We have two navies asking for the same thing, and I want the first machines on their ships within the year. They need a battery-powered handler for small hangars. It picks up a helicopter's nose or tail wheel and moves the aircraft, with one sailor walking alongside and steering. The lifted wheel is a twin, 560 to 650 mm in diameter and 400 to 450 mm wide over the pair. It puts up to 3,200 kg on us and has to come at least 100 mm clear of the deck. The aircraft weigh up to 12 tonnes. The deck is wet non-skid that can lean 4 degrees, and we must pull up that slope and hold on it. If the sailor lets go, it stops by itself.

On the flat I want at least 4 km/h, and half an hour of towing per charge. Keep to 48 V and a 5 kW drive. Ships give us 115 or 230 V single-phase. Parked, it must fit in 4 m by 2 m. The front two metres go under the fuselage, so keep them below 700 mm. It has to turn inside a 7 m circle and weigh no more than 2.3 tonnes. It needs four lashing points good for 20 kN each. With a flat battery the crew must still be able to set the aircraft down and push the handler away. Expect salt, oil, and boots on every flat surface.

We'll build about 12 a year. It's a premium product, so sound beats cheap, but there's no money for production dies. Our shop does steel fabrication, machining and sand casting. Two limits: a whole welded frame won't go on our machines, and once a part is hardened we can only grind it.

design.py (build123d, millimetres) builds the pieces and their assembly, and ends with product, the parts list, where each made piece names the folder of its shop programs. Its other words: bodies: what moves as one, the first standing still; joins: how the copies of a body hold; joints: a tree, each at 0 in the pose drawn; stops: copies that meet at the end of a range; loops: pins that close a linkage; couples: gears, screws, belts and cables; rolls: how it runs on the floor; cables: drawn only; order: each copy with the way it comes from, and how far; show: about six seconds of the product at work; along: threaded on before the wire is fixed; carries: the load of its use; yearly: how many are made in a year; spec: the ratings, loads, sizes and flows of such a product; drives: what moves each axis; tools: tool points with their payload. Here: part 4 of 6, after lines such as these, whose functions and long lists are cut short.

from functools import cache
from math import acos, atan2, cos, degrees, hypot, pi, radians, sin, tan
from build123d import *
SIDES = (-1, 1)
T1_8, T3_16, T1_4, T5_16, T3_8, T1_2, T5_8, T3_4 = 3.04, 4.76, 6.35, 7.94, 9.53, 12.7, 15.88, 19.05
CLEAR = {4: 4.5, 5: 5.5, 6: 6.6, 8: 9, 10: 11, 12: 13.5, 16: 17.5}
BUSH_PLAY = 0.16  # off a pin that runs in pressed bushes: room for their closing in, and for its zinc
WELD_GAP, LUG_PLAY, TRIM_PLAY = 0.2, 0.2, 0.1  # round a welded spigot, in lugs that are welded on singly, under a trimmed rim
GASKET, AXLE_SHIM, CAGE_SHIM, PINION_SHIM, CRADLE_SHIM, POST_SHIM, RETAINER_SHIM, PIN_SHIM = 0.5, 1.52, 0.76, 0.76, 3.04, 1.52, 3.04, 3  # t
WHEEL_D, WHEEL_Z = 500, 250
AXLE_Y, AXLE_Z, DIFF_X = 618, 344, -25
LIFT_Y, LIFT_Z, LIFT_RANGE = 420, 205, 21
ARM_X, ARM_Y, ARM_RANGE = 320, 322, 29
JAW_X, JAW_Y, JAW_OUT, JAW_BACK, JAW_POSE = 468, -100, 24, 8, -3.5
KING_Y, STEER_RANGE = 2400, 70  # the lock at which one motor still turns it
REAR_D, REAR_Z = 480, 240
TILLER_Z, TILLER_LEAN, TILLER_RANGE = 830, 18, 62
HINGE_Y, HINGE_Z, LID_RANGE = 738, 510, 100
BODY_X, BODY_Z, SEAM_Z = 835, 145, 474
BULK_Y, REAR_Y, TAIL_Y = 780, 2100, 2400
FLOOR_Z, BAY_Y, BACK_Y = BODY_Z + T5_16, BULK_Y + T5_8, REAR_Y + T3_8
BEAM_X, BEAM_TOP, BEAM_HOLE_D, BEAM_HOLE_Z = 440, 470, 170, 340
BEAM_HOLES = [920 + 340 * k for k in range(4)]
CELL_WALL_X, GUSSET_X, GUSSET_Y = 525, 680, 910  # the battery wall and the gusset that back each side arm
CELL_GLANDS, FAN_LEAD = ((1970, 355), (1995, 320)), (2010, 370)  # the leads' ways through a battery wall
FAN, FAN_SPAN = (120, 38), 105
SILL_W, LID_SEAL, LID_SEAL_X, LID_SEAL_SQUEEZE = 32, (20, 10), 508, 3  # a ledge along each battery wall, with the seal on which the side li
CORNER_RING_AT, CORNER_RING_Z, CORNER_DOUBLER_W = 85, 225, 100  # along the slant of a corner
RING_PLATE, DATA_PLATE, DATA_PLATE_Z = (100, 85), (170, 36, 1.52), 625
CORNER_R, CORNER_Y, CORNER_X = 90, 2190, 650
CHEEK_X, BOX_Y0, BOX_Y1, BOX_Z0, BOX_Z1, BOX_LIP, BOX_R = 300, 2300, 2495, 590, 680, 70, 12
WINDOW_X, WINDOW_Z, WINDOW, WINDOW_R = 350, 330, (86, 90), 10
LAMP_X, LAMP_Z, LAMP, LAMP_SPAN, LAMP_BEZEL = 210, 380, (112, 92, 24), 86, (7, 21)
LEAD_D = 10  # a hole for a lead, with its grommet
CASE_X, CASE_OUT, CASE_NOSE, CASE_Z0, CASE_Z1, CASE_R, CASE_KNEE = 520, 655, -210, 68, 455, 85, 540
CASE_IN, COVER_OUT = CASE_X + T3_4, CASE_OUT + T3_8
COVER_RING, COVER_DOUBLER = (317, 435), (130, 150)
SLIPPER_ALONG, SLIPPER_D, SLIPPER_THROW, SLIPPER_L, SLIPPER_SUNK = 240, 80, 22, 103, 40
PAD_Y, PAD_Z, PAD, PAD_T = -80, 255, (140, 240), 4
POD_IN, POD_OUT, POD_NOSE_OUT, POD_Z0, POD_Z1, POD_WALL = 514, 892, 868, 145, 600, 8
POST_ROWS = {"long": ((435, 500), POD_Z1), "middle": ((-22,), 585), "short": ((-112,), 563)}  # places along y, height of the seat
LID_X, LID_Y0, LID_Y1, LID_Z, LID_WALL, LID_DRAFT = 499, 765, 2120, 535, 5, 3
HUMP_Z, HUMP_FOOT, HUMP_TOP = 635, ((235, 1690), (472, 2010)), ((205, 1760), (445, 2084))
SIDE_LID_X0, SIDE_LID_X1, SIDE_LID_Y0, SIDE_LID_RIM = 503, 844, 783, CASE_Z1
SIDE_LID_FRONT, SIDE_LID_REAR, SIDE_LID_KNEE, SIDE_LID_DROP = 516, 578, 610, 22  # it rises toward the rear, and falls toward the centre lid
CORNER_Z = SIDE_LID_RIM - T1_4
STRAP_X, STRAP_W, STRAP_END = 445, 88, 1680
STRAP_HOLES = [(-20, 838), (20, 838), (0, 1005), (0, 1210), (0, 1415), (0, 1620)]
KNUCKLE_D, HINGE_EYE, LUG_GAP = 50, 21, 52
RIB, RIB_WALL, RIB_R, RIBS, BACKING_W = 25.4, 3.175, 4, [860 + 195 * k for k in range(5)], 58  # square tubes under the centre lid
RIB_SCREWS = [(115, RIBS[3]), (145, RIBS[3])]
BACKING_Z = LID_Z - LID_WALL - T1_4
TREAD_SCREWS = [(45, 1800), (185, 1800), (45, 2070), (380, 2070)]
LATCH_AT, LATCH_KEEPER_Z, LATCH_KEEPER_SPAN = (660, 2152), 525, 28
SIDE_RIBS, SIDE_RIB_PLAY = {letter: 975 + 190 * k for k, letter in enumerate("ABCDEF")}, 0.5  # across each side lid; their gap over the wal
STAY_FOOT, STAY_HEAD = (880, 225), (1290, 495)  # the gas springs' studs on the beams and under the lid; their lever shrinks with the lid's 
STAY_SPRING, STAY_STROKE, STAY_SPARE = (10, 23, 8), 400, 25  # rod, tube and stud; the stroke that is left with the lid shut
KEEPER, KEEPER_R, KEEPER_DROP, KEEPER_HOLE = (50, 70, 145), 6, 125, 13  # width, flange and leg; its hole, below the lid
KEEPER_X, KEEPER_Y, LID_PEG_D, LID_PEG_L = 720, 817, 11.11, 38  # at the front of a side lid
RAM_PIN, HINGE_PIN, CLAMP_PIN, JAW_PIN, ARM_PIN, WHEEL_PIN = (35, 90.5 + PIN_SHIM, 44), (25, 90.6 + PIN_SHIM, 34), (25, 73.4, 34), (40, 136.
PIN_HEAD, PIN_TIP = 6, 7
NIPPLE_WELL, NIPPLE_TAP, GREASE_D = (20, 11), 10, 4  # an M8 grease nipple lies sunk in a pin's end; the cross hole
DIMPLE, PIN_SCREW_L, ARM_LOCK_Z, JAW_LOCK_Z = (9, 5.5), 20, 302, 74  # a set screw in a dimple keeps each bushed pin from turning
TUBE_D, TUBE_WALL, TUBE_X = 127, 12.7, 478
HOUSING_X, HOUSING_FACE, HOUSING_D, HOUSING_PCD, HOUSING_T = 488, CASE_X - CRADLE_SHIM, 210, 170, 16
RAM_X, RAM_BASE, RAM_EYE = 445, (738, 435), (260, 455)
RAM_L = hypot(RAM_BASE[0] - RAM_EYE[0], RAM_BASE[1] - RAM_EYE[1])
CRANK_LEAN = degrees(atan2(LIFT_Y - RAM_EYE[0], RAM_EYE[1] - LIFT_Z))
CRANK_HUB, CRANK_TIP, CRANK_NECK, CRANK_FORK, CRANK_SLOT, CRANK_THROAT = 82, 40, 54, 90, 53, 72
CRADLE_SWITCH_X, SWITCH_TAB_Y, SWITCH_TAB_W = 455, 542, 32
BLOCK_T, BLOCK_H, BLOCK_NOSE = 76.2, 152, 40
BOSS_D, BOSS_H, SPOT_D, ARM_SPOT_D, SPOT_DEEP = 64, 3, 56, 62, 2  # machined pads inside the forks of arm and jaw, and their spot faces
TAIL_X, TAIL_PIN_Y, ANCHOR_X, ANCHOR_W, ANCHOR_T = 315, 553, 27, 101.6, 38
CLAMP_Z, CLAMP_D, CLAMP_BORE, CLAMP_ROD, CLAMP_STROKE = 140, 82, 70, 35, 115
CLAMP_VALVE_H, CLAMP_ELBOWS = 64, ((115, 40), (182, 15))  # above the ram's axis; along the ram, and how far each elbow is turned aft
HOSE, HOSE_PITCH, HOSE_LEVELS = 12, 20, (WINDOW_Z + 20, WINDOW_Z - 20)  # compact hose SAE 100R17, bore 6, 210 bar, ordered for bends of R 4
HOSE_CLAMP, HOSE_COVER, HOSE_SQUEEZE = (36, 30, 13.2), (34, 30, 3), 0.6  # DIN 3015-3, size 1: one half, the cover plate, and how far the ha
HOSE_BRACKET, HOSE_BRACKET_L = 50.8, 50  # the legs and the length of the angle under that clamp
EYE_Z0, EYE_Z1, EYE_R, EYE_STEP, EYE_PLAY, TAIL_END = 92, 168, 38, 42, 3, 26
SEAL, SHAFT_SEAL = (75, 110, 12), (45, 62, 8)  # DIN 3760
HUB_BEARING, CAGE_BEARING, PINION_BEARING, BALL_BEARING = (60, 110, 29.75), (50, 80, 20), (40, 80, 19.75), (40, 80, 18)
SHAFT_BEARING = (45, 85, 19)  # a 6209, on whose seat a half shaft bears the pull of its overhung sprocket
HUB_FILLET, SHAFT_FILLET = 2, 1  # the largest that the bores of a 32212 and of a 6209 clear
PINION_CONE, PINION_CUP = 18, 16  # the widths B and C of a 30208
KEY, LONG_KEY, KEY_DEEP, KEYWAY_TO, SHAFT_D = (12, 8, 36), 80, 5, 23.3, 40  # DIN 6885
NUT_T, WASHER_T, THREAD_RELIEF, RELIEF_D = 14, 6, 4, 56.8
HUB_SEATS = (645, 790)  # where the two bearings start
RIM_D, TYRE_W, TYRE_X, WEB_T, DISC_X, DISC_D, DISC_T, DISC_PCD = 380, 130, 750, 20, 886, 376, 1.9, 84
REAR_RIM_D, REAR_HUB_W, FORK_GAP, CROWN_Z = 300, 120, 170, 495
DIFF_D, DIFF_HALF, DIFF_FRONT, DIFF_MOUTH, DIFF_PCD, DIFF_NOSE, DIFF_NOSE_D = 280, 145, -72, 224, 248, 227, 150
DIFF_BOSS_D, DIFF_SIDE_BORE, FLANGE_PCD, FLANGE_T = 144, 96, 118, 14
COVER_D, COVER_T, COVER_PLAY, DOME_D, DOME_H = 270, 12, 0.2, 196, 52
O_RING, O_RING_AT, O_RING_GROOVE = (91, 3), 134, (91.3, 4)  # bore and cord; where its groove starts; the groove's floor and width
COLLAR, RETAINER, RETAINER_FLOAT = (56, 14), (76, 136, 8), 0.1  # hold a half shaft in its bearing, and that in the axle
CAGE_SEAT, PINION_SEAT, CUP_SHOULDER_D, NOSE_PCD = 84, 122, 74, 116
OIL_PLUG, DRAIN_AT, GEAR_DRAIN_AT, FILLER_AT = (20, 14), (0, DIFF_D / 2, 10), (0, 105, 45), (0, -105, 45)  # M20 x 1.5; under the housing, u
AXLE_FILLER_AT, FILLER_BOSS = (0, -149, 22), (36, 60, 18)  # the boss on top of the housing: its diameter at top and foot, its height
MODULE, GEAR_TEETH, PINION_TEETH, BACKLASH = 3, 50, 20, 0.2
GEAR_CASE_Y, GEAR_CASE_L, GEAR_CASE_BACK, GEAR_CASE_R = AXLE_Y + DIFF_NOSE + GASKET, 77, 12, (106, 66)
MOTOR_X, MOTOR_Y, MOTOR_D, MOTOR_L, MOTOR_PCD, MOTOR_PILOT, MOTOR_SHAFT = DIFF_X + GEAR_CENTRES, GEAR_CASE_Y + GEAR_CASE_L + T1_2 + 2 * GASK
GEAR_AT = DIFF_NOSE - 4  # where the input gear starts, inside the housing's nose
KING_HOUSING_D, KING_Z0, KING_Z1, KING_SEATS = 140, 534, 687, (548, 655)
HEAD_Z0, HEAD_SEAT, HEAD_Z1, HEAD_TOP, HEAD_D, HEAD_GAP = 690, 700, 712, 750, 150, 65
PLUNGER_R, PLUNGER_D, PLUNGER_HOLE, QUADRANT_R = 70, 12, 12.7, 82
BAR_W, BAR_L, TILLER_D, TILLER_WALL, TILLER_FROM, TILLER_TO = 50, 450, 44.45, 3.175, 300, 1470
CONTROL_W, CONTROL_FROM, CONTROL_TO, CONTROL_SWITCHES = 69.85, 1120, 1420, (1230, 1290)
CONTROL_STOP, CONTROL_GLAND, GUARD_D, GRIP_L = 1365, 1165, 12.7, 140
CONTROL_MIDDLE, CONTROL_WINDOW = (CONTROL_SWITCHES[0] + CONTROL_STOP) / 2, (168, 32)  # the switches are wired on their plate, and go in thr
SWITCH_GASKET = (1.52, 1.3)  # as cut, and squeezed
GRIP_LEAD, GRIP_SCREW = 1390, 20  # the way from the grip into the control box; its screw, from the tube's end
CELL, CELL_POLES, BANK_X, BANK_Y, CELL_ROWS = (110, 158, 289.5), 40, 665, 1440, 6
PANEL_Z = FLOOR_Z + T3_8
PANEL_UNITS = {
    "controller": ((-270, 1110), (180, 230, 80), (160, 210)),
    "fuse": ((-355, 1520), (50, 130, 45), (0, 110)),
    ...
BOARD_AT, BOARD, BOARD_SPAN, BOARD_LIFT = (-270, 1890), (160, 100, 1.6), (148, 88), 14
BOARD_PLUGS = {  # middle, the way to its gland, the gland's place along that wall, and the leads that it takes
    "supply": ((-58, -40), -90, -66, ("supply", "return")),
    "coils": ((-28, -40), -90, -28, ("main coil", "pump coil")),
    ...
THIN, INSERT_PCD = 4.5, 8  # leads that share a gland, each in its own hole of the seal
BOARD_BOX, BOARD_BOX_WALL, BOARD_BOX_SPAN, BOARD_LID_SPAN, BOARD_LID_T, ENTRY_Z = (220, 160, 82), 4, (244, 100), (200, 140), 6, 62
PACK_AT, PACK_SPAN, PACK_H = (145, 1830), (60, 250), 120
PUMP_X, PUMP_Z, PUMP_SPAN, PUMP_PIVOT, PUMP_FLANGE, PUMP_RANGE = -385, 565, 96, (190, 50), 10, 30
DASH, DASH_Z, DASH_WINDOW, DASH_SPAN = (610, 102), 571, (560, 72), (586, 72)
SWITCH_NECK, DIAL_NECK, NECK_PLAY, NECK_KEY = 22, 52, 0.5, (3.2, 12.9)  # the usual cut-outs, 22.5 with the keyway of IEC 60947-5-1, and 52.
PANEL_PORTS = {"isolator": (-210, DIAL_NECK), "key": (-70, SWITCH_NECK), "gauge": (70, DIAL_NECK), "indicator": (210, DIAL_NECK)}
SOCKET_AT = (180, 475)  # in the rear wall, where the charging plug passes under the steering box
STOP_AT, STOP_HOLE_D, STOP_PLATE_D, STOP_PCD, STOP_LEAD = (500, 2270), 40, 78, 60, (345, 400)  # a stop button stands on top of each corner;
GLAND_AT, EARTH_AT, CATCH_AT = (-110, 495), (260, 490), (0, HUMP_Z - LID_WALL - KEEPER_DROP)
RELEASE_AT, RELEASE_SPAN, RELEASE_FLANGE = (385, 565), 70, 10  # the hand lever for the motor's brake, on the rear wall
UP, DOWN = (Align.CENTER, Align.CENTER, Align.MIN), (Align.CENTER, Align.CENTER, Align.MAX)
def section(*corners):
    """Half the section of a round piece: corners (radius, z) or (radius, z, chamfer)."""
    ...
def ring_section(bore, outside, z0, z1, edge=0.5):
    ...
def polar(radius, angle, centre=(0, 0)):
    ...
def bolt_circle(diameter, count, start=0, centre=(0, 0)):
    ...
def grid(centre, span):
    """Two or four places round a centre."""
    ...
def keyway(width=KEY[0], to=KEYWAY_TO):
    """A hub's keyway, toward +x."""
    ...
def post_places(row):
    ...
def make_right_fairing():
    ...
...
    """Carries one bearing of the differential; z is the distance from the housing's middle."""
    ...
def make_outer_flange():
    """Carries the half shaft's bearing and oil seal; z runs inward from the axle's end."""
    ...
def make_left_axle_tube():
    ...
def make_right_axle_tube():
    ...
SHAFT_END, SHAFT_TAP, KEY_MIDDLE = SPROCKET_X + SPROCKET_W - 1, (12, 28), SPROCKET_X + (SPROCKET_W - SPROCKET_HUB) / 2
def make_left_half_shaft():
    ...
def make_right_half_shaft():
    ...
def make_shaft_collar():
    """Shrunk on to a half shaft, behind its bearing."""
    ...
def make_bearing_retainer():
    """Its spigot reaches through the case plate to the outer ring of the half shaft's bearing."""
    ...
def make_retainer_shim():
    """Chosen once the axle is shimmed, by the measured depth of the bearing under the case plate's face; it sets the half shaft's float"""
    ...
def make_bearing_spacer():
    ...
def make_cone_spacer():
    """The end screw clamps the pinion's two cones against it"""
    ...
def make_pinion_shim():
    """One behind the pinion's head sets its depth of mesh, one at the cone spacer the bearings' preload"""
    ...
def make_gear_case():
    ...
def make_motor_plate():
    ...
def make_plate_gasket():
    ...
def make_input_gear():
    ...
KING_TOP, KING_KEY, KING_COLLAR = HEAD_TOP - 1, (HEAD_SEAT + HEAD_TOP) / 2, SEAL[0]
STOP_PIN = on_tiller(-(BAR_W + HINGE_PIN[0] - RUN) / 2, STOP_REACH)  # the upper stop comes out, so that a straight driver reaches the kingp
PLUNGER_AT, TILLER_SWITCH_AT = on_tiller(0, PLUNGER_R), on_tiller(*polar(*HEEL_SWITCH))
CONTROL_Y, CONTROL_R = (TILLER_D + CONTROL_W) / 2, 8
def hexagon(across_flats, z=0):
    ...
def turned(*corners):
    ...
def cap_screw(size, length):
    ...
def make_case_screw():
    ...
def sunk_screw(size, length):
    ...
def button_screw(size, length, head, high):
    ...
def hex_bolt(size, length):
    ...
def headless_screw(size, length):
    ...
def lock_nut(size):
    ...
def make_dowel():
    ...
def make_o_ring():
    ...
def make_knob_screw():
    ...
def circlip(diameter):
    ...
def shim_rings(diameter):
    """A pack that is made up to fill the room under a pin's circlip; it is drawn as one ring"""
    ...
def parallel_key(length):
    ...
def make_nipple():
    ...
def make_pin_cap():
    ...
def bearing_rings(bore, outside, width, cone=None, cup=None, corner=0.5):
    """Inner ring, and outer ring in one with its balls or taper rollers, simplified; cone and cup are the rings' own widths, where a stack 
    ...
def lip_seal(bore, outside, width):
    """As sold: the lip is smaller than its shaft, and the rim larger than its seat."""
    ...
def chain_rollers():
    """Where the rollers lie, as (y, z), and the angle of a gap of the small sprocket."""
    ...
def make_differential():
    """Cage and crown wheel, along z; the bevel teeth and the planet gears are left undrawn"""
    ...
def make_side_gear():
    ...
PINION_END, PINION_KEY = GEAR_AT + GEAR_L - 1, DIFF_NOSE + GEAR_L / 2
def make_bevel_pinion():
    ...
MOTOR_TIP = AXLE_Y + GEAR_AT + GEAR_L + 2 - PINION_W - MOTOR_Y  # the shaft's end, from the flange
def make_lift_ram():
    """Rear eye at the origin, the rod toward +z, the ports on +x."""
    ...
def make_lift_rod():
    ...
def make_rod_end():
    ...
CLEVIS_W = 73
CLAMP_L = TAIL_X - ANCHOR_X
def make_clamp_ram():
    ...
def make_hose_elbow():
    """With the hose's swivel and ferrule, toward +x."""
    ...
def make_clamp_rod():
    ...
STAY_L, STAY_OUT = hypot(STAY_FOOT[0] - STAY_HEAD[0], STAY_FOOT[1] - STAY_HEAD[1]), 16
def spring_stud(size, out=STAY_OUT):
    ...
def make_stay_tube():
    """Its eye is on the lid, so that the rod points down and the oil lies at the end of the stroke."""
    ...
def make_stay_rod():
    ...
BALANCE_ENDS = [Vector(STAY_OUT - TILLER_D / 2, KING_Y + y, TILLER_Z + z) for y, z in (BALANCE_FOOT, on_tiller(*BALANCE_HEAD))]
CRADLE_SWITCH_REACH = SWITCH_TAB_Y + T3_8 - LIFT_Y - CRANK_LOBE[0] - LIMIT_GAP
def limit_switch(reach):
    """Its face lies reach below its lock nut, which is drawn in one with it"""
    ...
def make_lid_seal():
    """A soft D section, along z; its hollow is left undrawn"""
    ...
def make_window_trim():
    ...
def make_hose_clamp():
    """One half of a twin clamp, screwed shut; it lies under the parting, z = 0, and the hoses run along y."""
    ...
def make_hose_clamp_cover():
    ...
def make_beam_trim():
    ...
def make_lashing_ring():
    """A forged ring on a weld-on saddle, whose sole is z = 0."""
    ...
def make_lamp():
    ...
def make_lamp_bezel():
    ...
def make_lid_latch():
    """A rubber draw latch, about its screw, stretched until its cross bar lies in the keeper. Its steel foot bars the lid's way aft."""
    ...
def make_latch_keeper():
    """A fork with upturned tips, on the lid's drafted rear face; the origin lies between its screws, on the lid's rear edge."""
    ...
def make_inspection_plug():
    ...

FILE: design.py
def make_fan():
    """It blows along +z; its rotor is drawn at rest, in one with its frame"""
    side, deep = FAN
    with BuildPart() as fan:
        with BuildSketch():
            RectangleRounded(side, side, 6)
            Circle(side / 2 - 3, mode=Mode.SUBTRACT)
        extrude(amount=deep)
        with Locations((0, 0, 6)):
            Cylinder(22, deep - 6, align=UP)
        with Locations((0, 0, deep)), PolarLocations(side / 4, 4, 45):
            Box(side / 2, 4, 4, align=DOWN)
        with Locations((0, 0, deep / 2)), PolarLocations(side / 4 + 7, 7):
            Box(36, 26, 1.5, rotation=(40, 0, 0))
        with Locations(*grid((0, 0), (FAN_SPAN, FAN_SPAN))):
            Hole(CLEAR[4] / 2)
    return fan.part


POLE_H = 14


def make_cell():
    with BuildPart() as cell:
        Box(*CELL, align=UP)
        chamfer(cell.edges().group_by(Axis.Z)[0], 4)
        with Locations(*[(0, y, CELL[2]) for y in (-CELL_POLES, 0, CELL_POLES)]):
            Cylinder(12, POLE_H, align=UP)
    return cell.part


UNIT_FOOT = 8


def unit(size, span, screw, poles=(), fins=0):
    """A boxed unit on a foot with screw holes; poles are its terminal studs."""
    with BuildPart() as box:
        with BuildSketch():
            RectangleRounded(*size[:2], 5)
        extrude(amount=UNIT_FOOT)
        with BuildSketch():
            RectangleRounded(size[0] - 6, span[1] - 22, 6)
        extrude(amount=size[2])
        for x, y in poles:
            with Locations((x, y, size[2])):
                Cylinder(8, POLE_H, align=UP)
        for k in range(fins):
            with Locations(((k - (fins - 1) / 2) * 14, 0, size[2])):
                Box(8, span[1], 24, mode=Mode.SUBTRACT)
        with Locations(*grid((0, 0), span)):
            Hole(CLEAR[screw] / 2, 2 * UNIT_FOOT)
    return box.part


POLES = {"controller": [(-55, 60), (0, 60), (55, 60), (55, 0), (55, -60), (-55, -60)], "fuse": [(0, -28), (0, 28)], "main contactor": [(0, -26), (0, 26)],
         "pump contactor": [(0, -26), (0, 26)], "converter": [(-30, -55), (30, -55), (0, 55)],
         "fuse block": [(x, y) for x in (-38, 0, 38) for y in (-16, 16)]}


def panel_unit(name):
    return unit(*PANEL_UNITS[name][1:], 6, POLES[name])


def box_entry(name):
    """Where a plug's gland stands on the board's box, facing out."""
    _, way, along, _ = BOARD_PLUGS[name]
    return Plane((BOARD_BOX[0] / 2, along, ENTRY_Z) if way == 0 else (along, way / 90 * BOARD_BOX[1] / 2, ENTRY_Z), x_dir=(*polar(1, way + 90), 0), z_dir=(*polar(1, way), 0)).location


BOARD_TAP, BOARD_LID_TAP = 9, 14


def make_board_box():
    wide, long, high = BOARD_BOX
    with BuildPart() as box:
        with BuildSketch():
            RectangleRounded(BOARD_BOX_SPAN[0] + 20, BOARD_BOX_SPAN[1] + 24, 6)
        extrude(amount=UNIT_FOOT)
        with BuildSketch():
            RectangleRounded(wide, long, 8)
        extrude(amount=high)
        with BuildSketch(Plane.XY.offset(BOARD_BOX_WALL)):
            Rectangle(wide - 2 * BOARD_BOX_WALL, long - 2 * BOARD_BOX_WALL)
            with Locations(*grid((0, 0), BOARD_LID_SPAN)):
                RectangleRounded(20, 20, 6, mode=Mode.SUBTRACT)
        extrude(amount=high, mode=Mode.SUBTRACT)
        with Locations(*grid((0, 0), BOARD_SPAN)):
            Cylinder(4.5, BOARD_LIFT, align=UP)
        for span, z, depth in ((BOARD_SPAN, BOARD_LIFT, BOARD_TAP), (BOARD_LID_SPAN, high, BOARD_LID_TAP)):
            with Locations(*[(x, y, z) for x, y in grid((0, 0), span)]):
                Hole(4 / 2, depth)
        with Locations(*[box_entry(name) for name in BOARD_PLUGS]):
            Hole(20 / 2, 2 * BOARD_BOX_WALL)
        with Locations(*grid((0, 0), BOARD_BOX_SPAN)):
            Hole(CLEAR[6] / 2)
    return box.part


def make_board_box_lid():
    """Its gasket is left undrawn"""
    with BuildPart() as lid:
        with BuildSketch():
            RectangleRounded(*BOARD_BOX[:2], 8)
        extrude(amount=BOARD_LID_T)
        with Locations(*grid((0, 0), BOARD_LID_SPAN)):
            Hole(CLEAR[4] / 2)
    return lid.part


def make_power_pack():
    """Motor on -x, manifold with two solenoid valves in the middle, tank on +x."""
    with BuildPart() as pack:
        Box(90, PACK_SPAN[1] + 30, UNIT_FOOT, align=UP)
        Box(90, 170, PACK_H + 85, align=UP)
        with Locations((0, 0, PACK_H)):
            add(Rot(0, 90, 0) * turned((0, -245), (62, -245, 8), (62, -44), (0, -44)))
            add(Rot(0, 90, 0) * turned((0, 44), (105, 44), (105, 278, 20), (0, 278)))
        with Locations((200, 0, PACK_H + 100)):
            Cylinder(22, 40, align=UP)
        for x in (-23, 23):
            with Locations((x, 0, PACK_H + 85)):
                Box(44, 70, 50, align=UP)
            with Locations((x, 0, PACK_H + 85 + 27)):
                Cylinder(20, 200, rotation=(90, 0, 0))
        with Locations(*grid((0, 0), PACK_SPAN)):
            Hole(CLEAR[8] / 2, 2 * UNIT_FOOT)
    return pack.part


def make_hand_pump():
    """Its flange on z = 0, the lever's fork toward +y."""
    with BuildPart() as pump:
        with BuildSketch():
            RectangleRounded(PUMP_SPAN + 26, 84, 10)
        extrude(amount=PUMP_FLANGE)
        Cylinder(34, PUMP_PIVOT[0] + 40, align=UP)
        with Locations((0, PUMP_PIVOT[1] - 8, PUMP_PIVOT[0])):
            Box(44, 48, 40)
        with Locations((0, PUMP_PIVOT[1] + 14, PUMP_PIVOT[0])):
            Box(24.4, 56, 60, mode=Mode.SUBTRACT)
        with Locations((0, PUMP_PIVOT[1], PUMP_PIVOT[0])):
            Cylinder(6, 44, rotation=(0, 90, 0))
        with Locations(*grid((0, 0), (PUMP_SPAN, 0))):
            Hole(CLEAR[10] / 2, 14)
    return pump.part


def make_pump_lever():
    with BuildPart() as lever:
        revolve(section((0, 8), (10, 8), (10, 230), (16, 234), (16, 380, 5), (0, 380)), Axis.Z)
        Cylinder(13, 24, rotation=(0, 90, 0))
        Cylinder(6.05, 30, rotation=(0, 90, 0), mode=Mode.SUBTRACT)
    return lever.part


def make_release_lever():
    """It is drawn at rest, in one with its bracket; its cable's sheath ends in the spigot"""
    with BuildPart() as release:
        with BuildSketch():
            RectangleRounded(RELEASE_SPAN + 26, 50, 8)
        extrude(amount=RELEASE_FLANGE)
        Cylinder(LEAD_D / 2 - 0.1, 16, align=DOWN)
        Box(30, 30, 60, align=UP)
        with Locations((0, 110, 50)):
            Cylinder(10, 220, rotation=(90, 0, 0))
        with Locations(*grid((0, 0), (RELEASE_SPAN, 0))):
            Hole(CLEAR[8] / 2)
    return release.part


def make_valve_rod():
    """It is drawn at rest, in one with its guide, and ends 2 short of a solenoid's hand override"""
    reach = BACK_Y - PACK_AT[1] - 102
    with BuildPart() as push:
        revolve(section((0, -reach), (4, -reach, 0.6), (4, -30), (8, -30), (8, -12), (10, -12), (10, 8), (4, 8), (4, 22), (14, 22), (14, 34, 2), (0, 34)), Axis.Z)
        extrude(hexagon(22), 8)
    return push.part


PORT_THREAD, PORT_BACK, POLE_SPAN = 16, {SWITCH_NECK: 28, DIAL_NECK: 45}, 28


def panel_device(neck, *head):
    """It goes in from the front, and its ring nut holds it from behind; head is the half section of what shows."""
    back, body = -PORT_BACK[neck], neck / 2 - 1.5
    with BuildPart() as device:
        revolve(section((0, back), (body, back), (body, -PORT_THREAD), (neck / 2, -PORT_THREAD), (neck / 2, 0), *head, (0, head[-1][1])), Axis.Z)
        if neck == SWITCH_NECK:  # the nib that keeps it from turning
            extrude(keyway(NECK_KEY[0] - 0.4, NECK_KEY[1] - 0.4), -2)
    return device.part


def ring_nut(neck):
    with BuildPart() as nut:
        revolve(ring_section(neck, neck + 8, -6, 0), Axis.Z)
        with PolarLocations(neck / 2 + 4, 4):
            Box(3, 4, 20, mode=Mode.SUBTRACT)
    return nut.part


def make_stop_button():
    return panel_device(SWITCH_NECK, (16, 0), (16, 8), (10, 8), (10, 18), (20, 18), (20, 28, 5))


def make_selector():
    with BuildPart() as switch:
        add(panel_device(SWITCH_NECK, (15, 0), (15, 12, 2)))
        with Locations((0, 0, 12)):
            Box(8, 30, 16, align=UP)
    return switch.part


def make_isolator():
    with BuildPart() as switch:
        add(panel_device(DIAL_NECK, (32, 0), (32, 20, 4)))
        with Locations((0, 0, 20)):
            Box(12, 58, 22, align=UP)
        with Locations(*[(s * POLE_SPAN / 2, 0, -PORT_BACK[DIAL_NECK]) for s in SIDES]):
            Cylinder(8, POLE_H, align=DOWN)
    return switch.part


def make_dial():
    return panel_device(DIAL_NECK, (30, 0), (30, 8, 3))


def make_socket():
    return panel_device(DIAL_NECK, (30, 0), (30, 6), (26, 6), (26, 20), (29, 22), (29, 32, 2))


def insert_holes(count):
    return bolt_circle(INSERT_PCD * (count > 1), count, 45)


def make_gland(leads=1):
    with BuildPart() as gland:
        revolve(section((0, -9), (10, -9), (10, 0), (11.5, 0), (11.5, 24, 3), (0, 24)), Axis.Z)
        extrude(hexagon(24), 7)
        with Locations(*insert_holes(leads)):
            Hole(6.2 if leads == 1 else THIN / 2 + 0.05)
    return gland.part


def make_box_plug():
    inside = CONTROL_W - 2 * T3_16 + 0.08  # its ribs are left undrawn
    with BuildPart() as plug:
        with BuildSketch():
            RectangleRounded(CONTROL_W, CONTROL_W, CONTROL_R)
        extrude(amount=5)
        with BuildSketch():
            RectangleRounded(inside, inside, CONTROL_R - T3_16)
            RectangleRounded(inside - 6, inside - 6, 1, mode=Mode.SUBTRACT)
        extrude(amount=-18)
    return plug.part


GRIP_SPIGOT = TILLER_D / 2 - TILLER_WALL - 0.2


def make_twist_grip():
    """Its end cap is the body-contact switch"""
    with BuildPart() as grip:
        revolve(section((0, -40), (GRIP_SPIGOT, -40, 1), (GRIP_SPIGOT, 0), (25, 0), (25, 14, 2), (19, 16), (21, GRIP_L / 2), (19, GRIP_L - 14), (15, GRIP_L - 14),
                        (15, GRIP_L - 10), (22, GRIP_L - 10), (22, GRIP_L, 4), (0, GRIP_L)), Axis.Z)
        with Locations(Plane((GRIP_SPIGOT, 0, -GRIP_SCREW), z_dir=(1, 0, 0))):
            Hole(5 / 2, 16)
    return grip.part


def make_grommet():
    radius = LEAD_D / 2 + 0.3
    return turned((3, -8), (radius, -8, 0.5), (radius, 0), (radius + 2, 0), (radius + 2, 2), (3, 2))


PLUNGER_STROKE = 10


def make_plunger_body():
    with BuildPart() as body:
        revolve(section((PLUNGER_D / 2 + 0.03, -12), (10, -12), (10, 0), (10, 26, 1), (PLUNGER_D / 2 + 0.03, 26), (PLUNGER_D / 2 + 0.03, 6 + PLUNGER_STROKE), (8.1, 6 + PLUNGER_STROKE),
                        (8.1, 2), (PLUNGER_D / 2 + 0.03, 2)), Axis.Z)
        with BuildSketch():
            add(hexagon(22))
            Circle(9, mode=Mode.SUBTRACT)
        extrude(amount=8)
    return body.part


def make_plunger_pin():
    radius = PLUNGER_D / 2
    return turned((0, -22), (radius, -22, 1), (radius, 2), (8, 2), (8, 6), (radius, 6), (radius, 27), (10, 27), (10, 34), (16, 38), (16, 48, 3), (0, 48))


# ---------------------------------------------------------------- places

def along_x(way, x, y, z, turn=0):
    """The piece's z along way * x; its own x points turn degrees above +y."""
    return Plane((x, y, z), x_dir=(0, *polar(1, turn)), z_dir=(way, 0, 0)).location


def along_y(way, x, y, z):
    return Plane((x, y, z), x_dir=(1, 0, 0), z_dir=(0, way, 0)).location


def upright(side, x, thickness):
    """A plate that stands fore and aft, with its inner face x from the middle."""
    return Plane.YZ.offset(x if side > 0 else -x - thickness).location


def across(y, thickness):
    return Plane.XZ.offset(-y - thickness).location


def lying(side, z, thickness):
    """A flat piece drawn for the right side; turned over, it serves the left."""
    return Pos(0, 0, z) if side > 0 else Pos(0, 0, z + thickness) * Rot(0, 180, 0)


def at(place, spots, z, flip=False):
    """Screws at spots of a piece that stands at place."""
    return [place * Pos(x, y, z) * Rot(180 * flip, 0, 0) for x, y in spots]


GAP_ANGLE = chain_rollers()[1]
HUBS = [along_x(s, 0, 0, WHEEL_Z) for s in SIDES]
TYRES = [hub * Pos(0, 0, TYRE_X + TYRE_W / 2) for hub in HUBS]
SHAFTS = [along_x(s, 0, AXLE_Y, AXLE_Z, GAP_ANGLE) for s in SIDES]
DIFF = along_y(1, DIFF_X, AXLE_Y, AXLE_Z)
DIFF_SIDES = [along_x(s, DIFF_X, AXLE_Y, AXLE_Z) for s in SIDES]

AXLE_ENDS = [along_x(-s, s * AXLE_END, AXLE_Y, AXLE_Z) for s in SIDES]
AXLE_COVER = along_y(-1, DIFF_X, AXLE_Y + DIFF_FRONT - GASKET, AXLE_Z)
GEAR_CASE, MOTOR = DIFF * Pos(0, 0, DIFF_NOSE + GASKET), along_y(1, MOTOR_X, MOTOR_Y, AXLE_Z)
MOTOR_PLATE, ROTOR = GEAR_CASE * Pos(0, 0, GEAR_CASE_L + GASKET), MOTOR * Rot(0, 0, 180 / PINION_TEETH)
MOTOR_PINION = ROTOR * Pos(0, 0, MOTOR_TIP)
CRADLE_HOUSINGS = [along_x(-s, s * HOUSING_FACE, LIFT_Y, LIFT_Z, 90 + 90 * s) for s in SIDES]
RAM_WAY = Vector(0, RAM_EYE[0] - RAM_BASE[0], RAM_EYE[1] - RAM_BASE[1]).normalized()
RAMS = [Plane((s * RAM_X, *RAM_BASE), x_dir=(-s, 0, 0), z_dir=RAM_WAY).location for s in SIDES]
RODS = [ram * Pos(0, 0, RAM_L) for ram in RAMS]
KING, REAR = Pos(0, KING_Y, 0), along_x(1, 0, KING_Y, REAR_Z)
TILLER = Pos(0, KING_Y, TILLER_Z) * Rot(-TILLER_LEAN, 0, 0)
CONTROL = TILLER * Pos(0, CONTROL_Y, 0)
PLUNGERS = [along_x(1, HEAD_GAP / 2 + T1_2, KING_Y + PLUNGER_AT[0], TILLER_Z + PLUNGER_AT[1]), along_y(1, CATCH_AT[0], BACK_Y, CATCH_AT[1])]
STAY_WAY, STAY_X = Vector(0, STAY_FOOT[0] - STAY_HEAD[0], STAY_FOOT[1] - STAY_HEAD[1]).normalized(), BEAM_X - STAY_OUT
STAYS = [Plane((s * STAY_X, *STAY_HEAD), x_dir=(1, 0, 0), z_dir=STAY_WAY).location for s in SIDES]
SIDE_LID_SLOPE = degrees(atan2(SIDE_LID_REAR - SIDE_LID_FRONT, LID_Y1 - SIDE_LID_Y0))
SIDE_KEEPERS = [Pos(s * KEEPER_X, KEEPER_Y, side_lid_top(KEEPER_Y) + TRIM_PLAY) * Rot(SIDE_LID_SLOPE, 0, 180) * Pos(0, 0, -LID_WALL) for s in SIDES]
LID_PEG_Z = (SIDE_KEEPERS[0] * Pos(0, -T3_16 / 2, -KEEPER_DROP)).position.Z
UNDER_SIDE_LIDS = {letter: [Pos(0, y, side_lid_top(y) + TRIM_PLAY) * Rot(90 + SIDE_LID_SLOPE, 0, 0) * Pos(0, -LID_WALL) * lying(s, -T1_2 / 2, T1_2) for s in SIDES] for letter, y in SIDE_RIBS.items()}
TILLER_SWITCH = along_x(-1, -HEAD_GAP / 2 - T1_2, KING_Y + TILLER_SWITCH_AT[0], TILLER_Z + TILLER_SWITCH_AT[1])
CRADLE_SWITCH = along_y(1, -CRADLE_SWITCH_X, SWITCH_TAB_Y + T3_8, LIFT_Z)
LEVEL_PLUG = DIFF * Plane(LEVEL_AT, z_dir=LEVEL_WAY).location
PUMP = Plane((PUMP_X, BACK_Y, PUMP_Z), x_dir=(-1, 0, 0), z_dir=(0, 1, 0)).location
RELEASE = Plane((RELEASE_AT[0], BACK_Y, RELEASE_AT[1]), x_dir=(-1, 0, 0), z_dir=(0, 1, 0)).location
BALANCE_WAY = (BALANCE_ENDS[0] - BALANCE_ENDS[1]).normalized()
BALANCE = Plane(BALANCE_ENDS[1], x_dir=(1, 0, 0), z_dir=BALANCE_WAY).location
LUG_FACE, FORK_FACE = LUG_GAP / 2 + T3_4, FORK_GAP / 2 + T5_8
RAM_PINS = [along_x(-s, s * (RAM_X - face), *eye) for eye, face in ((RAM_BASE, LUG_FACE), (RAM_EYE, CRANK_FORK / 2)) for s in SIDES]
HINGE_PINS = [*[along_x(-s, s * (STRAP_X - LUG_FACE), HINGE_Y, HINGE_Z) for s in SIDES], *[along_x(1, HEAD_GAP / 2 + T1_2, KING_Y + y, TILLER_Z + z) for y, z in ((0, 0), STOP_PIN)]]
CLAMP_RAMS = [Plane((s * ANCHOR_X, TAIL_PIN_Y, CLAMP_Z), x_dir=(s, 0, 0)).location for s in SIDES]
CLAMP_PINS = [Pos(s * x, TAIL_PIN_Y, CLAMP_Z + CLEVIS_W / 2) for x in (TAIL_X, ANCHOR_X) for s in SIDES]
ELBOWS = [[ram * Pos(along, 0, CLAMP_VALVE_H) * Rot(0, 0, s * aft) for along, aft in CLAMP_ELBOWS] for s, ram in zip(SIDES, CLAMP_RAMS)]
HOSE_BRACKETS = [along_x(-1, s * WINDOW_X, BAY_Y, HOSE_LEVELS[1] - HOSE_CLAMP[2]) for s in SIDES]
HOSE_CLAMPS = [Pos(s * WINDOW_X, BAY_Y + HOSE_BRACKET / 2, HOSE_LEVELS[1]) for s in SIDES]
JAWS = [Pos(s * JAW_X, JAW_Y, 0) * Rot(0, 0, JAW_POSE) * Pos(-s * JAW_X, -JAW_Y, 0) for s in SIDES]
ARM_PINS = [Pos(s * ARM_X, ARM_Y, ARM_PIN_Z) * Rot(0, 0, 90) for s in SIDES]
JAW_PINS = [jaw * Pos(s * JAW_X, JAW_Y, JAW_PIN_Z) * Rot(0, 0, 90 - 90 * s) for s, jaw in zip(SIDES, JAWS)]
GREASED = [(place, ways) for places, ways in ((ARM_PINS, ARM_PIN_WAYS), (JAW_PINS, JAW_PIN_WAYS)) for place in places]
NIPPLES = [*[place * Pos(0, 0, end - way * NIPPLE_WELL[1]) * Rot(90 - 90 * way, 0, 0) for place, (end, way, _, _) in GREASED],
           *[housing * along_y(1, 0, HOUSING_D / 2, HOUSING_T / 2) for housing in CRADLE_HOUSINGS]]
PIN_SCREW_SUNK = DIMPLE[1] - 3 * tan(radians(31))  # its flat point bears on the dimple's cone
PIN_SCREWS = [place * along_x(1, (size[0] - BUSH_PLAY) / 2 - PIN_SCREW_SUNK + PIN_SCREW_L, 0, ways[-1]) for (place, ways), size in zip(GREASED, (ARM_PIN, ARM_PIN, JAW_PIN, JAW_PIN))]
WHEEL_PINS = [along_x(1, FORK_FACE, KING_Y, REAR_Z)]
PIVOT_BUSHES, PIN_BUSHES = ([Pos(s * x, y, z) * Rot(180 * flip, 0, 0) for s in SIDES for flip, z in enumerate(ends)]
                            for x, y, ends in ((ARM_X, ARM_Y, (LIFT_Z + BLOCK_H / 2, LIFT_Z - BLOCK_H / 2)), (JAW_X, JAW_Y, (EYE_Z1, EYE_Z0))))
HUB_BEARINGS = [*[hub * Pos(0, 0, z) for hub in HUBS for z in HUB_SEATS], *[KING * Pos(0, 0, z) for z in KING_SEATS]]
BALL_BEARINGS = [REAR * Pos(0, 0, z) for z in (-REAR_HUB_W / 2, REAR_HUB_W / 2 - BALL_BEARING[2])]
CAGE_BEARINGS = [side * Pos(0, 0, CAGE_SEAT) for side in DIFF_SIDES]
PINION_BEARINGS = [DIFF * Pos(0, 0, PINION_SEAT), DIFF * Pos(0, 0, GEAR_AT) * Rot(180, 0, 0)]
RETAINERS = [along_x(s, s * (CASE_IN + RETAINER_SHIM), AXLE_Y, AXLE_Z) for s in SIDES]
TAB_WASHERS = [hub * Pos(0, 0, HUB_SEATS[1] + HUB_BEARING[2]) for hub in HUBS]
KEYS = [DIFF * Pos(0, 0, PINION_KEY), KING * Pos(0, 0, KING_KEY)]
END_WASHERS = [*[shaft * Pos(0, 0, SHAFT_END + 1) for shaft in SHAFTS], DIFF * Pos(0, 0, PINION_END + 1), KING * Pos(0, 0, HEAD_TOP)]
SLIPPERS = [along_x(s, s * CASE_IN, *polar(SLIPPER_THROW, LOWER, SLIPPER_AT), LOWER + 180) for s in SIDES]
POSTS = {row: [(s * x, y) for s in SIDES for x, y in post_places(row)] for row in POST_ROWS}
POST_SCREWS = {row: at(Pos(0, 0, -SPOT_DEEP), POSTS[row], seat) for row, (_, seat) in POST_ROWS.items()}
CELL_Z = FLOOR_Z + T1_8
CELLS = [(s * (BANK_X + t * (CELL[0] + 0.6) / 2), BANK_Y + (k - (CELL_ROWS - 1) / 2) * (CELL[1] + 0.2)) for s in SIDES for t in SIDES for k in range(CELL_ROWS)]
CLAMP_TOP = CELL_Z + CELL[2] + T3_8
TIE_L, TIE_Z = 335, BODY_Z - 12.5
SLANT = Vector(CORNER_X - BODY_X, TAIL_Y - CORNER_Y, 0).normalized()


def on_corner(side, z):
    """On the outside of a corner's slant, where its lashing ring stands."""
    return Plane((side * (BODY_X + CORNER_RING_AT * SLANT.X), CORNER_Y + CORNER_RING_AT * SLANT.Y, z), x_dir=(side * SLANT.X, SLANT.Y, 0), z_dir=(side * SLANT.Y, -SLANT.X, 0)).location


RINGS = [*[along_x(s, s * (COVER_OUT + T5_8), *COVER_RING) for s in SIDES], *[on_corner(s, CORNER_RING_Z) * Pos(0, 0, T3_16) for s in SIDES]]
FANS = [along_x(-s, s * (BODY_X - T1_4), *FAN_AT) for s in SIDES]
CONTROL_PANEL, BOARD_HOUSE = along_y(1, 0, BACK_Y, DASH_Z), Pos(*BOARD_AT, PANEL_Z)
PORTS = {name: CONTROL_PANEL * Pos(x, 0, T1_8) for name, (x, _) in PANEL_PORTS.items()}
SOCKET, STOP_PLATES = along_y(1, SOCKET_AT[0], BACK_Y, SOCKET_AT[1]), [Pos(s * STOP_AT[0], STOP_AT[1], CORNER_Z + T1_4) for s in SIDES]
SWITCH_SEAT = CONTROL * along_x(1, CONTROL_W / 2, 0, CONTROL_MIDDLE)
CONTROLS = at(SWITCH_SEAT, [(0, along - CONTROL_MIDDLE) for along in (*CONTROL_SWITCHES, CONTROL_STOP)], SWITCH_GASKET[1] + T1_8)
BODY_STOPS = [plate * Pos(0, 0, T1_8) for plate in STOP_PLATES]
SWITCH_NUTS = [place * Pos(0, 0, -T1_8) for place in (*BODY_STOPS, PORTS["key"], *CONTROLS)]
DIAL_NUTS = [*[PORTS[name] * Pos(0, 0, -T1_8) for name, (_, neck) in PANEL_PORTS.items() if neck == DIAL_NECK], SOCKET * Pos(0, 0, -T3_8)]
BOX_GLANDS = {count: [BOARD_HOUSE * box_entry(name) for name, (*_, leads) in BOARD_PLUGS.items() if len(leads) == count] for count in (1, 2, 3, 4)}
GLANDS = [along_y(1, GLAND_AT[0], BACK_Y, GLAND_AT[1]), CONTROL * along_x(-1, -CONTROL_W / 2, 0, CONTROL_GLAND),
          *[along_x(-s, s * CELL_WALL_X, *spot) for s in SIDES for spot in CELL_GLANDS], *BOX_GLANDS[1]]
GROMMETS = [CONTROL * along_y(1, 0, T3_16 - CONTROL_W / 2, GRIP_LEAD), *[along_y(1, s * LAMP_X, BAY_Y, LAMP_Z) for s in SIDES], *[along_x(-s, s * CELL_WALL_X, *FAN_LEAD) for s in SIDES],
            *[along_y(-1, x, REAR_Y, z) for x, z in STOP_LEADS]]
LAMPS = [along_y(-1, s * LAMP_X, BULK_Y, LAMP_Z) for s in SIDES]
LATCHES = [Pos(s * LATCH_AT[0], LATCH_AT[1], CORNER_Z + T1_4) for s in SIDES]
KEEPER_WASHERS = [Plane(Vector(s * hole.X, hole.Y, hole.Z + TRIM_PLAY) - KEEPER_WAY * LID_WALL, z_dir=-KEEPER_WAY).location for s in SIDES for hole in LATCH_KEEPER_SCREWS]
EARTH = along_y(-1, EARTH_AT[0], REAR_Y, EARTH_AT[1])
HERE = Pos(0, 0, 0)


def copies(piece, places):
    return [place * piece for place in places]


def clips(pins, size):
    return copies(circlip(size[0]), [place * Pos(0, 0, -size[1]) for place in pins])


def shims(pins, size):
    return copies(shim_rings(size[0]), [place * Pos(0, 0, -size[1]) for place in pins])


def on_floor(name, z):
    return Pos(*PANEL_UNITS[name][0], z) * panel_unit(name)


if __name__ == "__main__":
    hub_rings, shaft_rings = bearing_rings(*HUB_BEARING, corner=HUB_FILLET), bearing_rings(*SHAFT_BEARING, corner=SHAFT_FILLET)
    ball_rings, cage_rings, pinion_rings = bearing_rings(*BALL_BEARING), bearing_rings(*CAGE_BEARING), bearing_rings(*PINION_BEARING, PINION_CONE, PINION_CUP)
    assembly = Compound(children=[
        Pos(0, 0, BODY_Z) * make_floor(),  # Floor-1
        across(BULK_Y, T5_8) * make_bulkhead(),  # Bulkhead-1
        across(REAR_Y, T3_8) * make_rear_wall(),  # Rear wall-1
        *copies(make_side_wall(), [upright(s, BODY_X - T1_4, T1_4) for s in SIDES]),  # Side wall
        *copies(make_beam(), [upright(s, BEAM_X, T3_8) for s in SIDES]),  # Beam
        *copies(make_battery_wall(), [upright(s, CELL_WALL_X, T5_16) for s in SIDES]),  # Battery wall
        *copies(make_root_gusset(), [lying(s, CASE_Z1 - T3_8, T3_8) for s in SIDES]),  # Root gusset
        *copies(make_lid_sill(), [lying(s, SILL_Z - T1_4, T1_4) for s in SIDES]),  # Lid sill
        *copies(make_lid_seal(), [along_y(-1, s * LID_SEAL_X, REAR_Y, SILL_Z) for s in SIDES]),  # Lid seal
        *copies(make_corner_sole(), [lying(s, BODY_Z, T5_16) for s in SIDES]),  # Corner sole
        *copies(make_corner_wall(), [lying(s, FLOOR_Z, CORNER_Z - FLOOR_Z) for s in SIDES]),  # Corner wall
        *copies(make_corner_doubler(), [on_corner(s, (FLOOR_Z + CORNER_Z) / 2) * Pos(0, 0, -T1_4 - T3_4) for s in SIDES]),  # Corner doubler
        *copies(make_corner_top(), [lying(s, CORNER_Z, T1_4) for s in SIDES]),  # Corner top
        *copies(make_steering_cheek(), [upright(s, CHEEK_X, T3_8) for s in SIDES]),  # Steering cheek
        along_x(1, CHEEK_X + T3_8, (BOX_Y0 + BOX_Y1) / 2, DATA_PLATE_Z) * make_data_plate(),  # Data plate-1
        HERE * make_steering_box(),  # Steering box-1
        Pos(0, 0, BOX_Z0 - T3_8) * make_kingpin_plate(),  # Kingpin plate-1
        KING * make_kingpin_housing(),  # Kingpin housing-1
        *copies(make_stop_peg(), at(HERE, PEGS, BOX_Z1 - T3_8)),  # Stop peg
        *copies(make_ram_lug(), [upright(s, RAM_X + x, T3_4) for s in SIDES for x in (-LUG_FACE, LUG_GAP / 2)]),  # Ram lug
        *copies(make_case_plate(), [upright(s, CASE_X, T3_4) for s in SIDES]),  # Case plate
        CRADLE_SWITCH * Pos(0, 0, -T3_8) * make_switch_tab(),  # Switch tab-1
        CRADLE_SWITCH * limit_switch(CRADLE_SWITCH_REACH),  # Cradle switch-1
        *copies(make_case_band(), [upright(s, CASE_IN, CASE_OUT - CASE_IN) for s in SIDES]),  # Case band
        *copies(make_case_spacer(), [along_x(s, s * CASE_IN, *spot) for s in SIDES for spot in SPACERS]),  # Case spacer
        *copies(make_root_spacer(), [along_x(s, s * CASE_IN, *spot) for s in SIDES for spot in ROOT_SPACERS]),  # Root spacer
        *copies(make_case_cover(), [upright(s, CASE_OUT, T3_8) for s in SIDES]),  # Case cover
        *copies(make_cover_doubler(), [along_x(s, s * COVER_OUT, COVER_RING[0], CASE_Z1 - COVER_DOUBLER[1] / 2) for s in SIDES]),  # Cover doubler
        *copies(make_inspection_plug(), [along_x(s, s * COVER_OUT, *SLIPPER_STATIONS[1]) for s in SIDES]),  # Inspection plug
        *copies(make_case_screw(), [along_x(s, s * COVER_OUT, *spot) for s in SIDES for spot in CASE_SCREWS]),  # Case screw
        *copies(make_wear_pad(), [along_x(-s, s * CASE_X, PAD_Y, PAD_Z) for s in SIDES]),  # Wear pad
        *copies(make_ring_plate(), [on_corner(s, CORNER_RING_Z) for s in SIDES]),  # Ring plate
        *copies(make_lashing_ring(), RINGS),  # Lashing ring
        *copies(make_long_post(), at(HERE, POSTS["long"], CASE_Z1)),  # Long post
        *copies(make_middle_post(), at(HERE, POSTS["middle"], CASE_Z1)),  # Middle post
        *copies(make_short_post(), at(HERE, POSTS["short"], CASE_Z1)),  # Short post
        *copies(make_post_shim(), [spot for row, (_, seat) in POST_ROWS.items() for spot in at(HERE, POSTS[row], seat - POD_WALL - POST_SHIM)]),  # Post shim
        HERE * make_left_fairing(),  # Left fairing-1
        HERE * make_right_fairing(),  # Right fairing-1
        *copies(button_screw(16, 35, 42, 9), [*POST_SCREWS["long"], *POST_SCREWS["short"]]),  # Fairing screw
        *copies(make_knob_screw(), POST_SCREWS["middle"]),  # Knob screw
        Pos(0, 0, TRIM_PLAY) * make_left_side_lid(),  # Left side lid-1
        Pos(0, 0, TRIM_PLAY) * make_right_side_lid(),  # Right side lid-1
        *copies(make_side_rib_a(), UNDER_SIDE_LIDS["A"]),  # Side rib A
        *copies(make_side_rib_b(), UNDER_SIDE_LIDS["B"]),  # Side rib B
        *copies(make_side_rib_c(), UNDER_SIDE_LIDS["C"]),  # Side rib C
        *copies(make_side_rib_d(), UNDER_SIDE_LIDS["D"]),  # Side rib D
        *copies(make_side_rib_e(), UNDER_SIDE_LIDS["E"]),  # Side rib E
        *copies(make_side_rib_f(), UNDER_SIDE_LIDS["F"]),  # Side rib F
        *copies(make_lid_latch(), LATCHES),  # Lid latch
        *copies(cap_screw(6, 12), [latch * Pos(0, 0, 6) for latch in LATCHES]),  # Latch screw
        *copies(make_latch_keeper(), [Pos(s * LATCH_AT[0], LID_Y1, LATCH_KEEPER_Z + TRIM_PLAY) for s in SIDES]),  # Latch keeper
        *copies(flat_ring(6.4, 12, 1.6), KEEPER_WASHERS),  # Keeper washer
        *copies(cap_screw(6, 16), [place * Pos(0, 0, 1.6) for place in KEEPER_WASHERS]),  # Keeper screw
        HERE * make_centre_lid(),  # Centre lid-1
        Pos(0, 0, HUMP_Z) * make_tread_plate(),  # Tread plate-1
        *copies(button_screw(5, 16, 9.5, 2.75), at(HERE, TREAD_SCREWS, HUMP_Z + T1_8)),  # Tread screw
        *copies(lock_nut(5), at(HERE, TREAD_SCREWS, HUMP_Z - LID_WALL, True)),  # Tread nut
        *copies(make_hinge_strap(), [Pos(s * STRAP_X, 0, LID_Z) for s in SIDES]),  # Hinge strap
        *copies(make_hinge_knuckle(), [along_x(1, s * STRAP_X - (LUG_GAP - 1) / 2, HINGE_Y, HINGE_Z) for s in SIDES]),  # Hinge knuckle
        *copies(make_backing_strip(), [Pos(s * STRAP_X, 0, BACKING_Z) for s in SIDES]),  # Backing strip
        *copies(make_lid_rib(), [along_x(1, 0, y, LID_Z - LID_WALL - RIB / 2) for y in RIBS]),  # Lid rib
        *copies(button_screw(6, 12, 10.5, 3.3), at(HERE, RIB_SCREWS, LID_Z)),  # Rib screw

        *copies(sunk_screw(6, 20), [spot for s in SIDES for spot in at(Pos(s * STRAP_X, 0, 0), STRAP_HOLES, LID_Z + T1_4)]),  # Strap screw
        *copies(make_stay_lug(), [Pos(0, *STAY_HEAD) * upright(s, BEAM_X, T3_8) for s in SIDES]),  # Stay lug
        *copies(make_stay_tube(), STAYS),  # Stay tube
        *copies(make_stay_rod(), [stay * Pos(0, 0, STAY_L) * Rot(180, 0, 0) for stay in STAYS]),  # Stay rod
        *copies(spring_stud(STAY_SPRING[2]), [along_x(-s, s * BEAM_X, *spot) for spot in (STAY_FOOT, STAY_HEAD) for s in SIDES]),  # Stay stud
        *copies(make_lid_keeper(), [*SIDE_KEEPERS, Pos(CATCH_AT[0], REAR_Y - 3.5, HUMP_Z - LID_WALL)]),  # Lid keeper
        *copies(make_lid_peg(), [along_y(1, s * KEEPER_X, BAY_Y, LID_PEG_Z) for s in SIDES]),  # Lid peg
        *copies(make_window_trim(), [along_y(-1, s * WINDOW_X, BULK_Y, WINDOW_Z) for s in SIDES]),  # Window trim
        *copies(make_beam_trim(), [along_x(-s, s * BEAM_X, BEAM_HOLES[-1], BEAM_HOLE_Z) for s in SIDES]),  # Beam trim
        *copies(make_hinge_pin(), HINGE_PINS),  # Hinge pin
        *shims(HINGE_PINS, HINGE_PIN),  # Hinge washer
        *clips(HINGE_PINS, HINGE_PIN),  # Hinge circlip
        *copies(make_lamp(), LAMPS),  # Lamp
        *copies(make_lamp_bezel(), LAMPS),  # Lamp bezel
        *copies(cap_screw(6, 16), [along_y(-1, x, BULK_Y - 8, z) for x, z in LAMP_SCREWS]),  # Lamp screw

        along_x(1, -TUBE_X, LIFT_Y, LIFT_Z) * make_cross_tube(),  # Cross tube-1
        *copies(make_cradle_journal(), [along_x(s, s * TUBE_X, LIFT_Y, LIFT_Z) for s in SIDES]),  # Cradle journal
        *copies(make_lift_crank(), [along_x(1, s * RAM_X, LIFT_Y, LIFT_Z, CRANK_LEAN) for s in SIDES]),  # Lift crank
        *copies(make_pivot_block(), [along_x(1, s * ARM_X - BLOCK_T / 2, LIFT_Y, LIFT_Z) for s in SIDES]),  # Pivot block
        along_x(1, -ANCHOR_W / 2, LIFT_Y, LIFT_Z) * make_ram_anchor(),  # Ram anchor-1
        *copies(make_cradle_housing(), CRADLE_HOUSINGS),  # Cradle housing
        *copies(make_cradle_shim(), [housing * Pos(0, 0, -CRADLE_SHIM) for housing in CRADLE_HOUSINGS]),  # Cradle shim
        *copies(make_cradle_bush(), [housing * Pos(0, 0, HOUSING_FACE - HOUSING_X) for housing in CRADLE_HOUSINGS]),  # Cradle bush
        *copies(cap_screw(16, 40), [along_x(s, s * CASE_IN, *spot) for s in SIDES for spot in HOUSING_SCREWS]),  # Housing screw
        *copies(make_dowel(), [along_x(-s, s * CASE_IN, *spot) for s in SIDES for spot in HOUSING_DOWELS]),  # Housing dowel
        *copies(make_lift_ram(), RAMS),  # Lift ram
        *copies(make_lift_rod(), RODS),  # Lift rod
        *copies(make_rod_end(), RODS),  # Rod end
        *copies(make_ram_pin(), RAM_PINS),  # Ram pin
        *shims(RAM_PINS, RAM_PIN),  # Ram washer
        *clips(RAM_PINS, RAM_PIN),  # Ram circlip
        *copies(make_pivot_bush(), PIVOT_BUSHES),  # Pivot bush
        *copies(make_pin_bush(), PIN_BUSHES),  # Pin bush
        HERE * make_left_arm(),  # Left arm-1
        HERE * make_right_arm(),  # Right arm-1
        *copies(make_arm_pin(), ARM_PINS),  # Arm pin
        *clips(ARM_PINS, ARM_PIN),  # Arm circlip
        *copies(make_pin_cap(), [place * Pos(0, 0, PIN_HEAD) for place in ARM_PINS]),  # Pin cap
        JAWS[0] * make_left_jaw(),  # Left jaw-1
        JAWS[1] * make_right_jaw(),  # Right jaw-1
        JAWS[0] * make_left_lining(),  # Left lining-1
        JAWS[1] * make_right_lining(),  # Right lining-1
        *copies(make_jaw_pin(), JAW_PINS),  # Jaw pin
        *clips(JAW_PINS, JAW_PIN),  # Jaw circlip
        *copies(make_nipple(), NIPPLES),  # Grease nipple
        *copies(headless_screw(8, PIN_SCREW_L), PIN_SCREWS),  # Pin screw
        *copies(make_clamp_ram(), CLAMP_RAMS),  # Clamp ram
        *copies(make_clamp_rod(), [ram * Pos(CLAMP_L, 0, 0) * Rot(0, 0, 180) for ram in CLAMP_RAMS]),  # Clamp rod
        *copies(make_hose_elbow(), sum(ELBOWS, [])),  # Hose elbow
        *copies(make_hose_bracket(), HOSE_BRACKETS),  # Hose bracket
        *copies(make_hose_clamp(), [place * Rot(180 * flip, 0, 0) for flip in (0, 1) for place in HOSE_CLAMPS]),  # Hose clamp
        *copies(make_hose_clamp_cover(), [place * Pos(0, 0, HOSE_CLAMP[2]) for place in HOSE_CLAMPS]),  # Hose clamp cover
        *copies(cap_screw(6, 40), [place * Pos(0, 0, HOSE_CLAMP[2] + HOSE_COVER[2]) for place in HOSE_CLAMPS]),  # Hose clamp screw
        *copies(make_clamp_pin(), CLAMP_PINS),  # Clamp pin
        *clips(CLAMP_PINS, CLAMP_PIN),  # Clamp circlip

        DIFF * make_axle_housing(),  # Axle housing-1
        AXLE_COVER * make_axle_cover(),  # Axle cover-1
        *copies(hex_bolt(8, 25), at(AXLE_COVER, COVER_SCREWS, COVER_T)),  # Cover bolt
        AXLE_COVER * Pos(0, 0, -GASKET) * make_cover_gasket(),  # Cover gasket-1
        *copies(make_cage_shim(), [side * Pos(0, 0, DIFF_HALF) for side in DIFF_SIDES]),  # Cage shim
        *copies(make_inner_flange(), DIFF_SIDES),  # Inner flange
        *copies(make_o_ring(), [side * Pos(0, 0, O_RING_AT + O_RING_GROOVE[1] / 2) for side in DIFF_SIDES]),  # O-ring
        DIFF_SIDES[0] * Pos(0, 0, FLANGE_FACE) * make_left_axle_tube(),  # Left axle tube-1
        DIFF_SIDES[1] * Pos(0, 0, FLANGE_FACE) * make_right_axle_tube(),  # Right axle tube-1
        *copies(make_outer_flange(), AXLE_ENDS),  # Outer flange
        *copies(lip_seal(*SHAFT_SEAL), [end * Pos(0, 0, SEAL_SEAT) for end in AXLE_ENDS]),  # Shaft seal
        *copies(make_axle_shim(), [end * Pos(0, 0, -AXLE_SHIM) for end in AXLE_ENDS]),  # Axle shim
        *copies(cap_screw(12, 30), [spot for side in DIFF_SIDES for spot in at(side, FLANGE_SCREWS, FLANGE_FACE)]),  # Flange screw
        *copies(cap_screw(12, 30), [spot for end in AXLE_ENDS for spot in at(end, FLANGE_SCREWS, FLANGE_T)]),  # Axle screw
        DIFF_SIDES[1] * make_differential(),  # Differential-1
        *copies(make_side_gear(), [Pos(DIFF_X, 0, 0) * shaft for shaft in SHAFTS]),  # Side gear
        DIFF * make_bevel_pinion(),  # Bevel pinion-1
        *copies(cage_rings[0], CAGE_BEARINGS),  # Cage bearing cone
        *copies(cage_rings[1], CAGE_BEARINGS),  # Cage bearing cup
        *copies(pinion_rings[0], PINION_BEARINGS),  # Pinion bearing cone
        *copies(pinion_rings[1], PINION_BEARINGS),  # Pinion bearing cup
        DIFF * make_bearing_spacer(),  # Bearing spacer-1
        DIFF * make_cone_spacer(),  # Cone spacer-1
        *copies(make_pinion_shim(), [DIFF * Pos(0, 0, z - PINION_SHIM) for z in (PINION_SEAT, GEAR_AT - PINION_CONE)]),  # Pinion shim
        *copies(shaft_rings[0], AXLE_ENDS),  # Shaft bearing inner
        *copies(shaft_rings[1], AXLE_ENDS),  # Shaft bearing outer
        *copies(ball_rings[0], BALL_BEARINGS),  # Ball bearing inner
        *copies(ball_rings[1], BALL_BEARINGS),  # Ball bearing outer
        SHAFTS[0] * make_left_half_shaft(),  # Left half shaft-1
        SHAFTS[1] * make_right_half_shaft(),  # Right half shaft-1
        *copies(make_shaft_collar(), [end * Pos(0, 0, SHAFT_BEARING[2]) for end in AXLE_ENDS]),  # Shaft collar
        *copies(make_bearing_retainer(), RETAINERS),  # Bearing retainer
        *copies(make_retainer_shim(), [retainer * Pos(0, 0, -RETAINER_SHIM) for retainer in RETAINERS]),  # Retainer shim
        *copies(cap_screw(8, 25), [along_x(s, s * (CASE_IN + RETAINER_SHIM + RETAINER[2]), *spot) for s in SIDES for spot in RETAINER_SCREWS]),  # Retainer screw
        *copies(parallel_key(LONG_KEY), [shaft * Pos(0, 0, KEY_MIDDLE) for shaft in SHAFTS]),  # Sprocket key
        *copies(parallel_key(KEY[2]), KEYS),  # Key
        *copies(make_end_washer(), END_WASHERS),  # End washer
        *copies(cap_screw(12, 30), [washer * Pos(0, 0, WASHER_T) for washer in END_WASHERS]),  # End screw
        GEAR_CASE * make_gear_case(),  # Gear case-1
        GEAR_CASE * Pos(0, 0, -GASKET) * make_nose_gasket(),  # Nose gasket-1
        *copies(headless_screw(*OIL_PLUG), [place * along_y(1, *spot) * Pos(0, 0, -1) for place, spot in ((DIFF, DRAIN_AT), (GEAR_CASE, GEAR_DRAIN_AT))]),  # Drain plug
        LEVEL_PLUG * Pos(0, 0, -1) * headless_screw(*OIL_PLUG),  # Level plug-1
        DIFF * along_y(-1, *AXLE_FILLER_AT) * Pos(0, 0, -1) * headless_screw(*OIL_PLUG),  # Axle filler plug-1
        GEAR_CASE * along_y(-1, *FILLER_AT) * Pos(0, 0, -1) * headless_screw(*OIL_PLUG),  # Filler plug-1
        *copies(cap_screw(10, 30), at(GEAR_CASE, NOSE_SCREWS, GEAR_CASE_BACK)),  # Gear case screw
        DIFF * Pos(0, 0, GEAR_AT) * make_input_gear(),  # Input gear-1
        MOTOR_PLATE * Pos(0, 0, -GASKET) * make_plate_gasket(),  # Plate gasket-1
        MOTOR_PLATE * make_motor_plate(),  # Motor plate-1
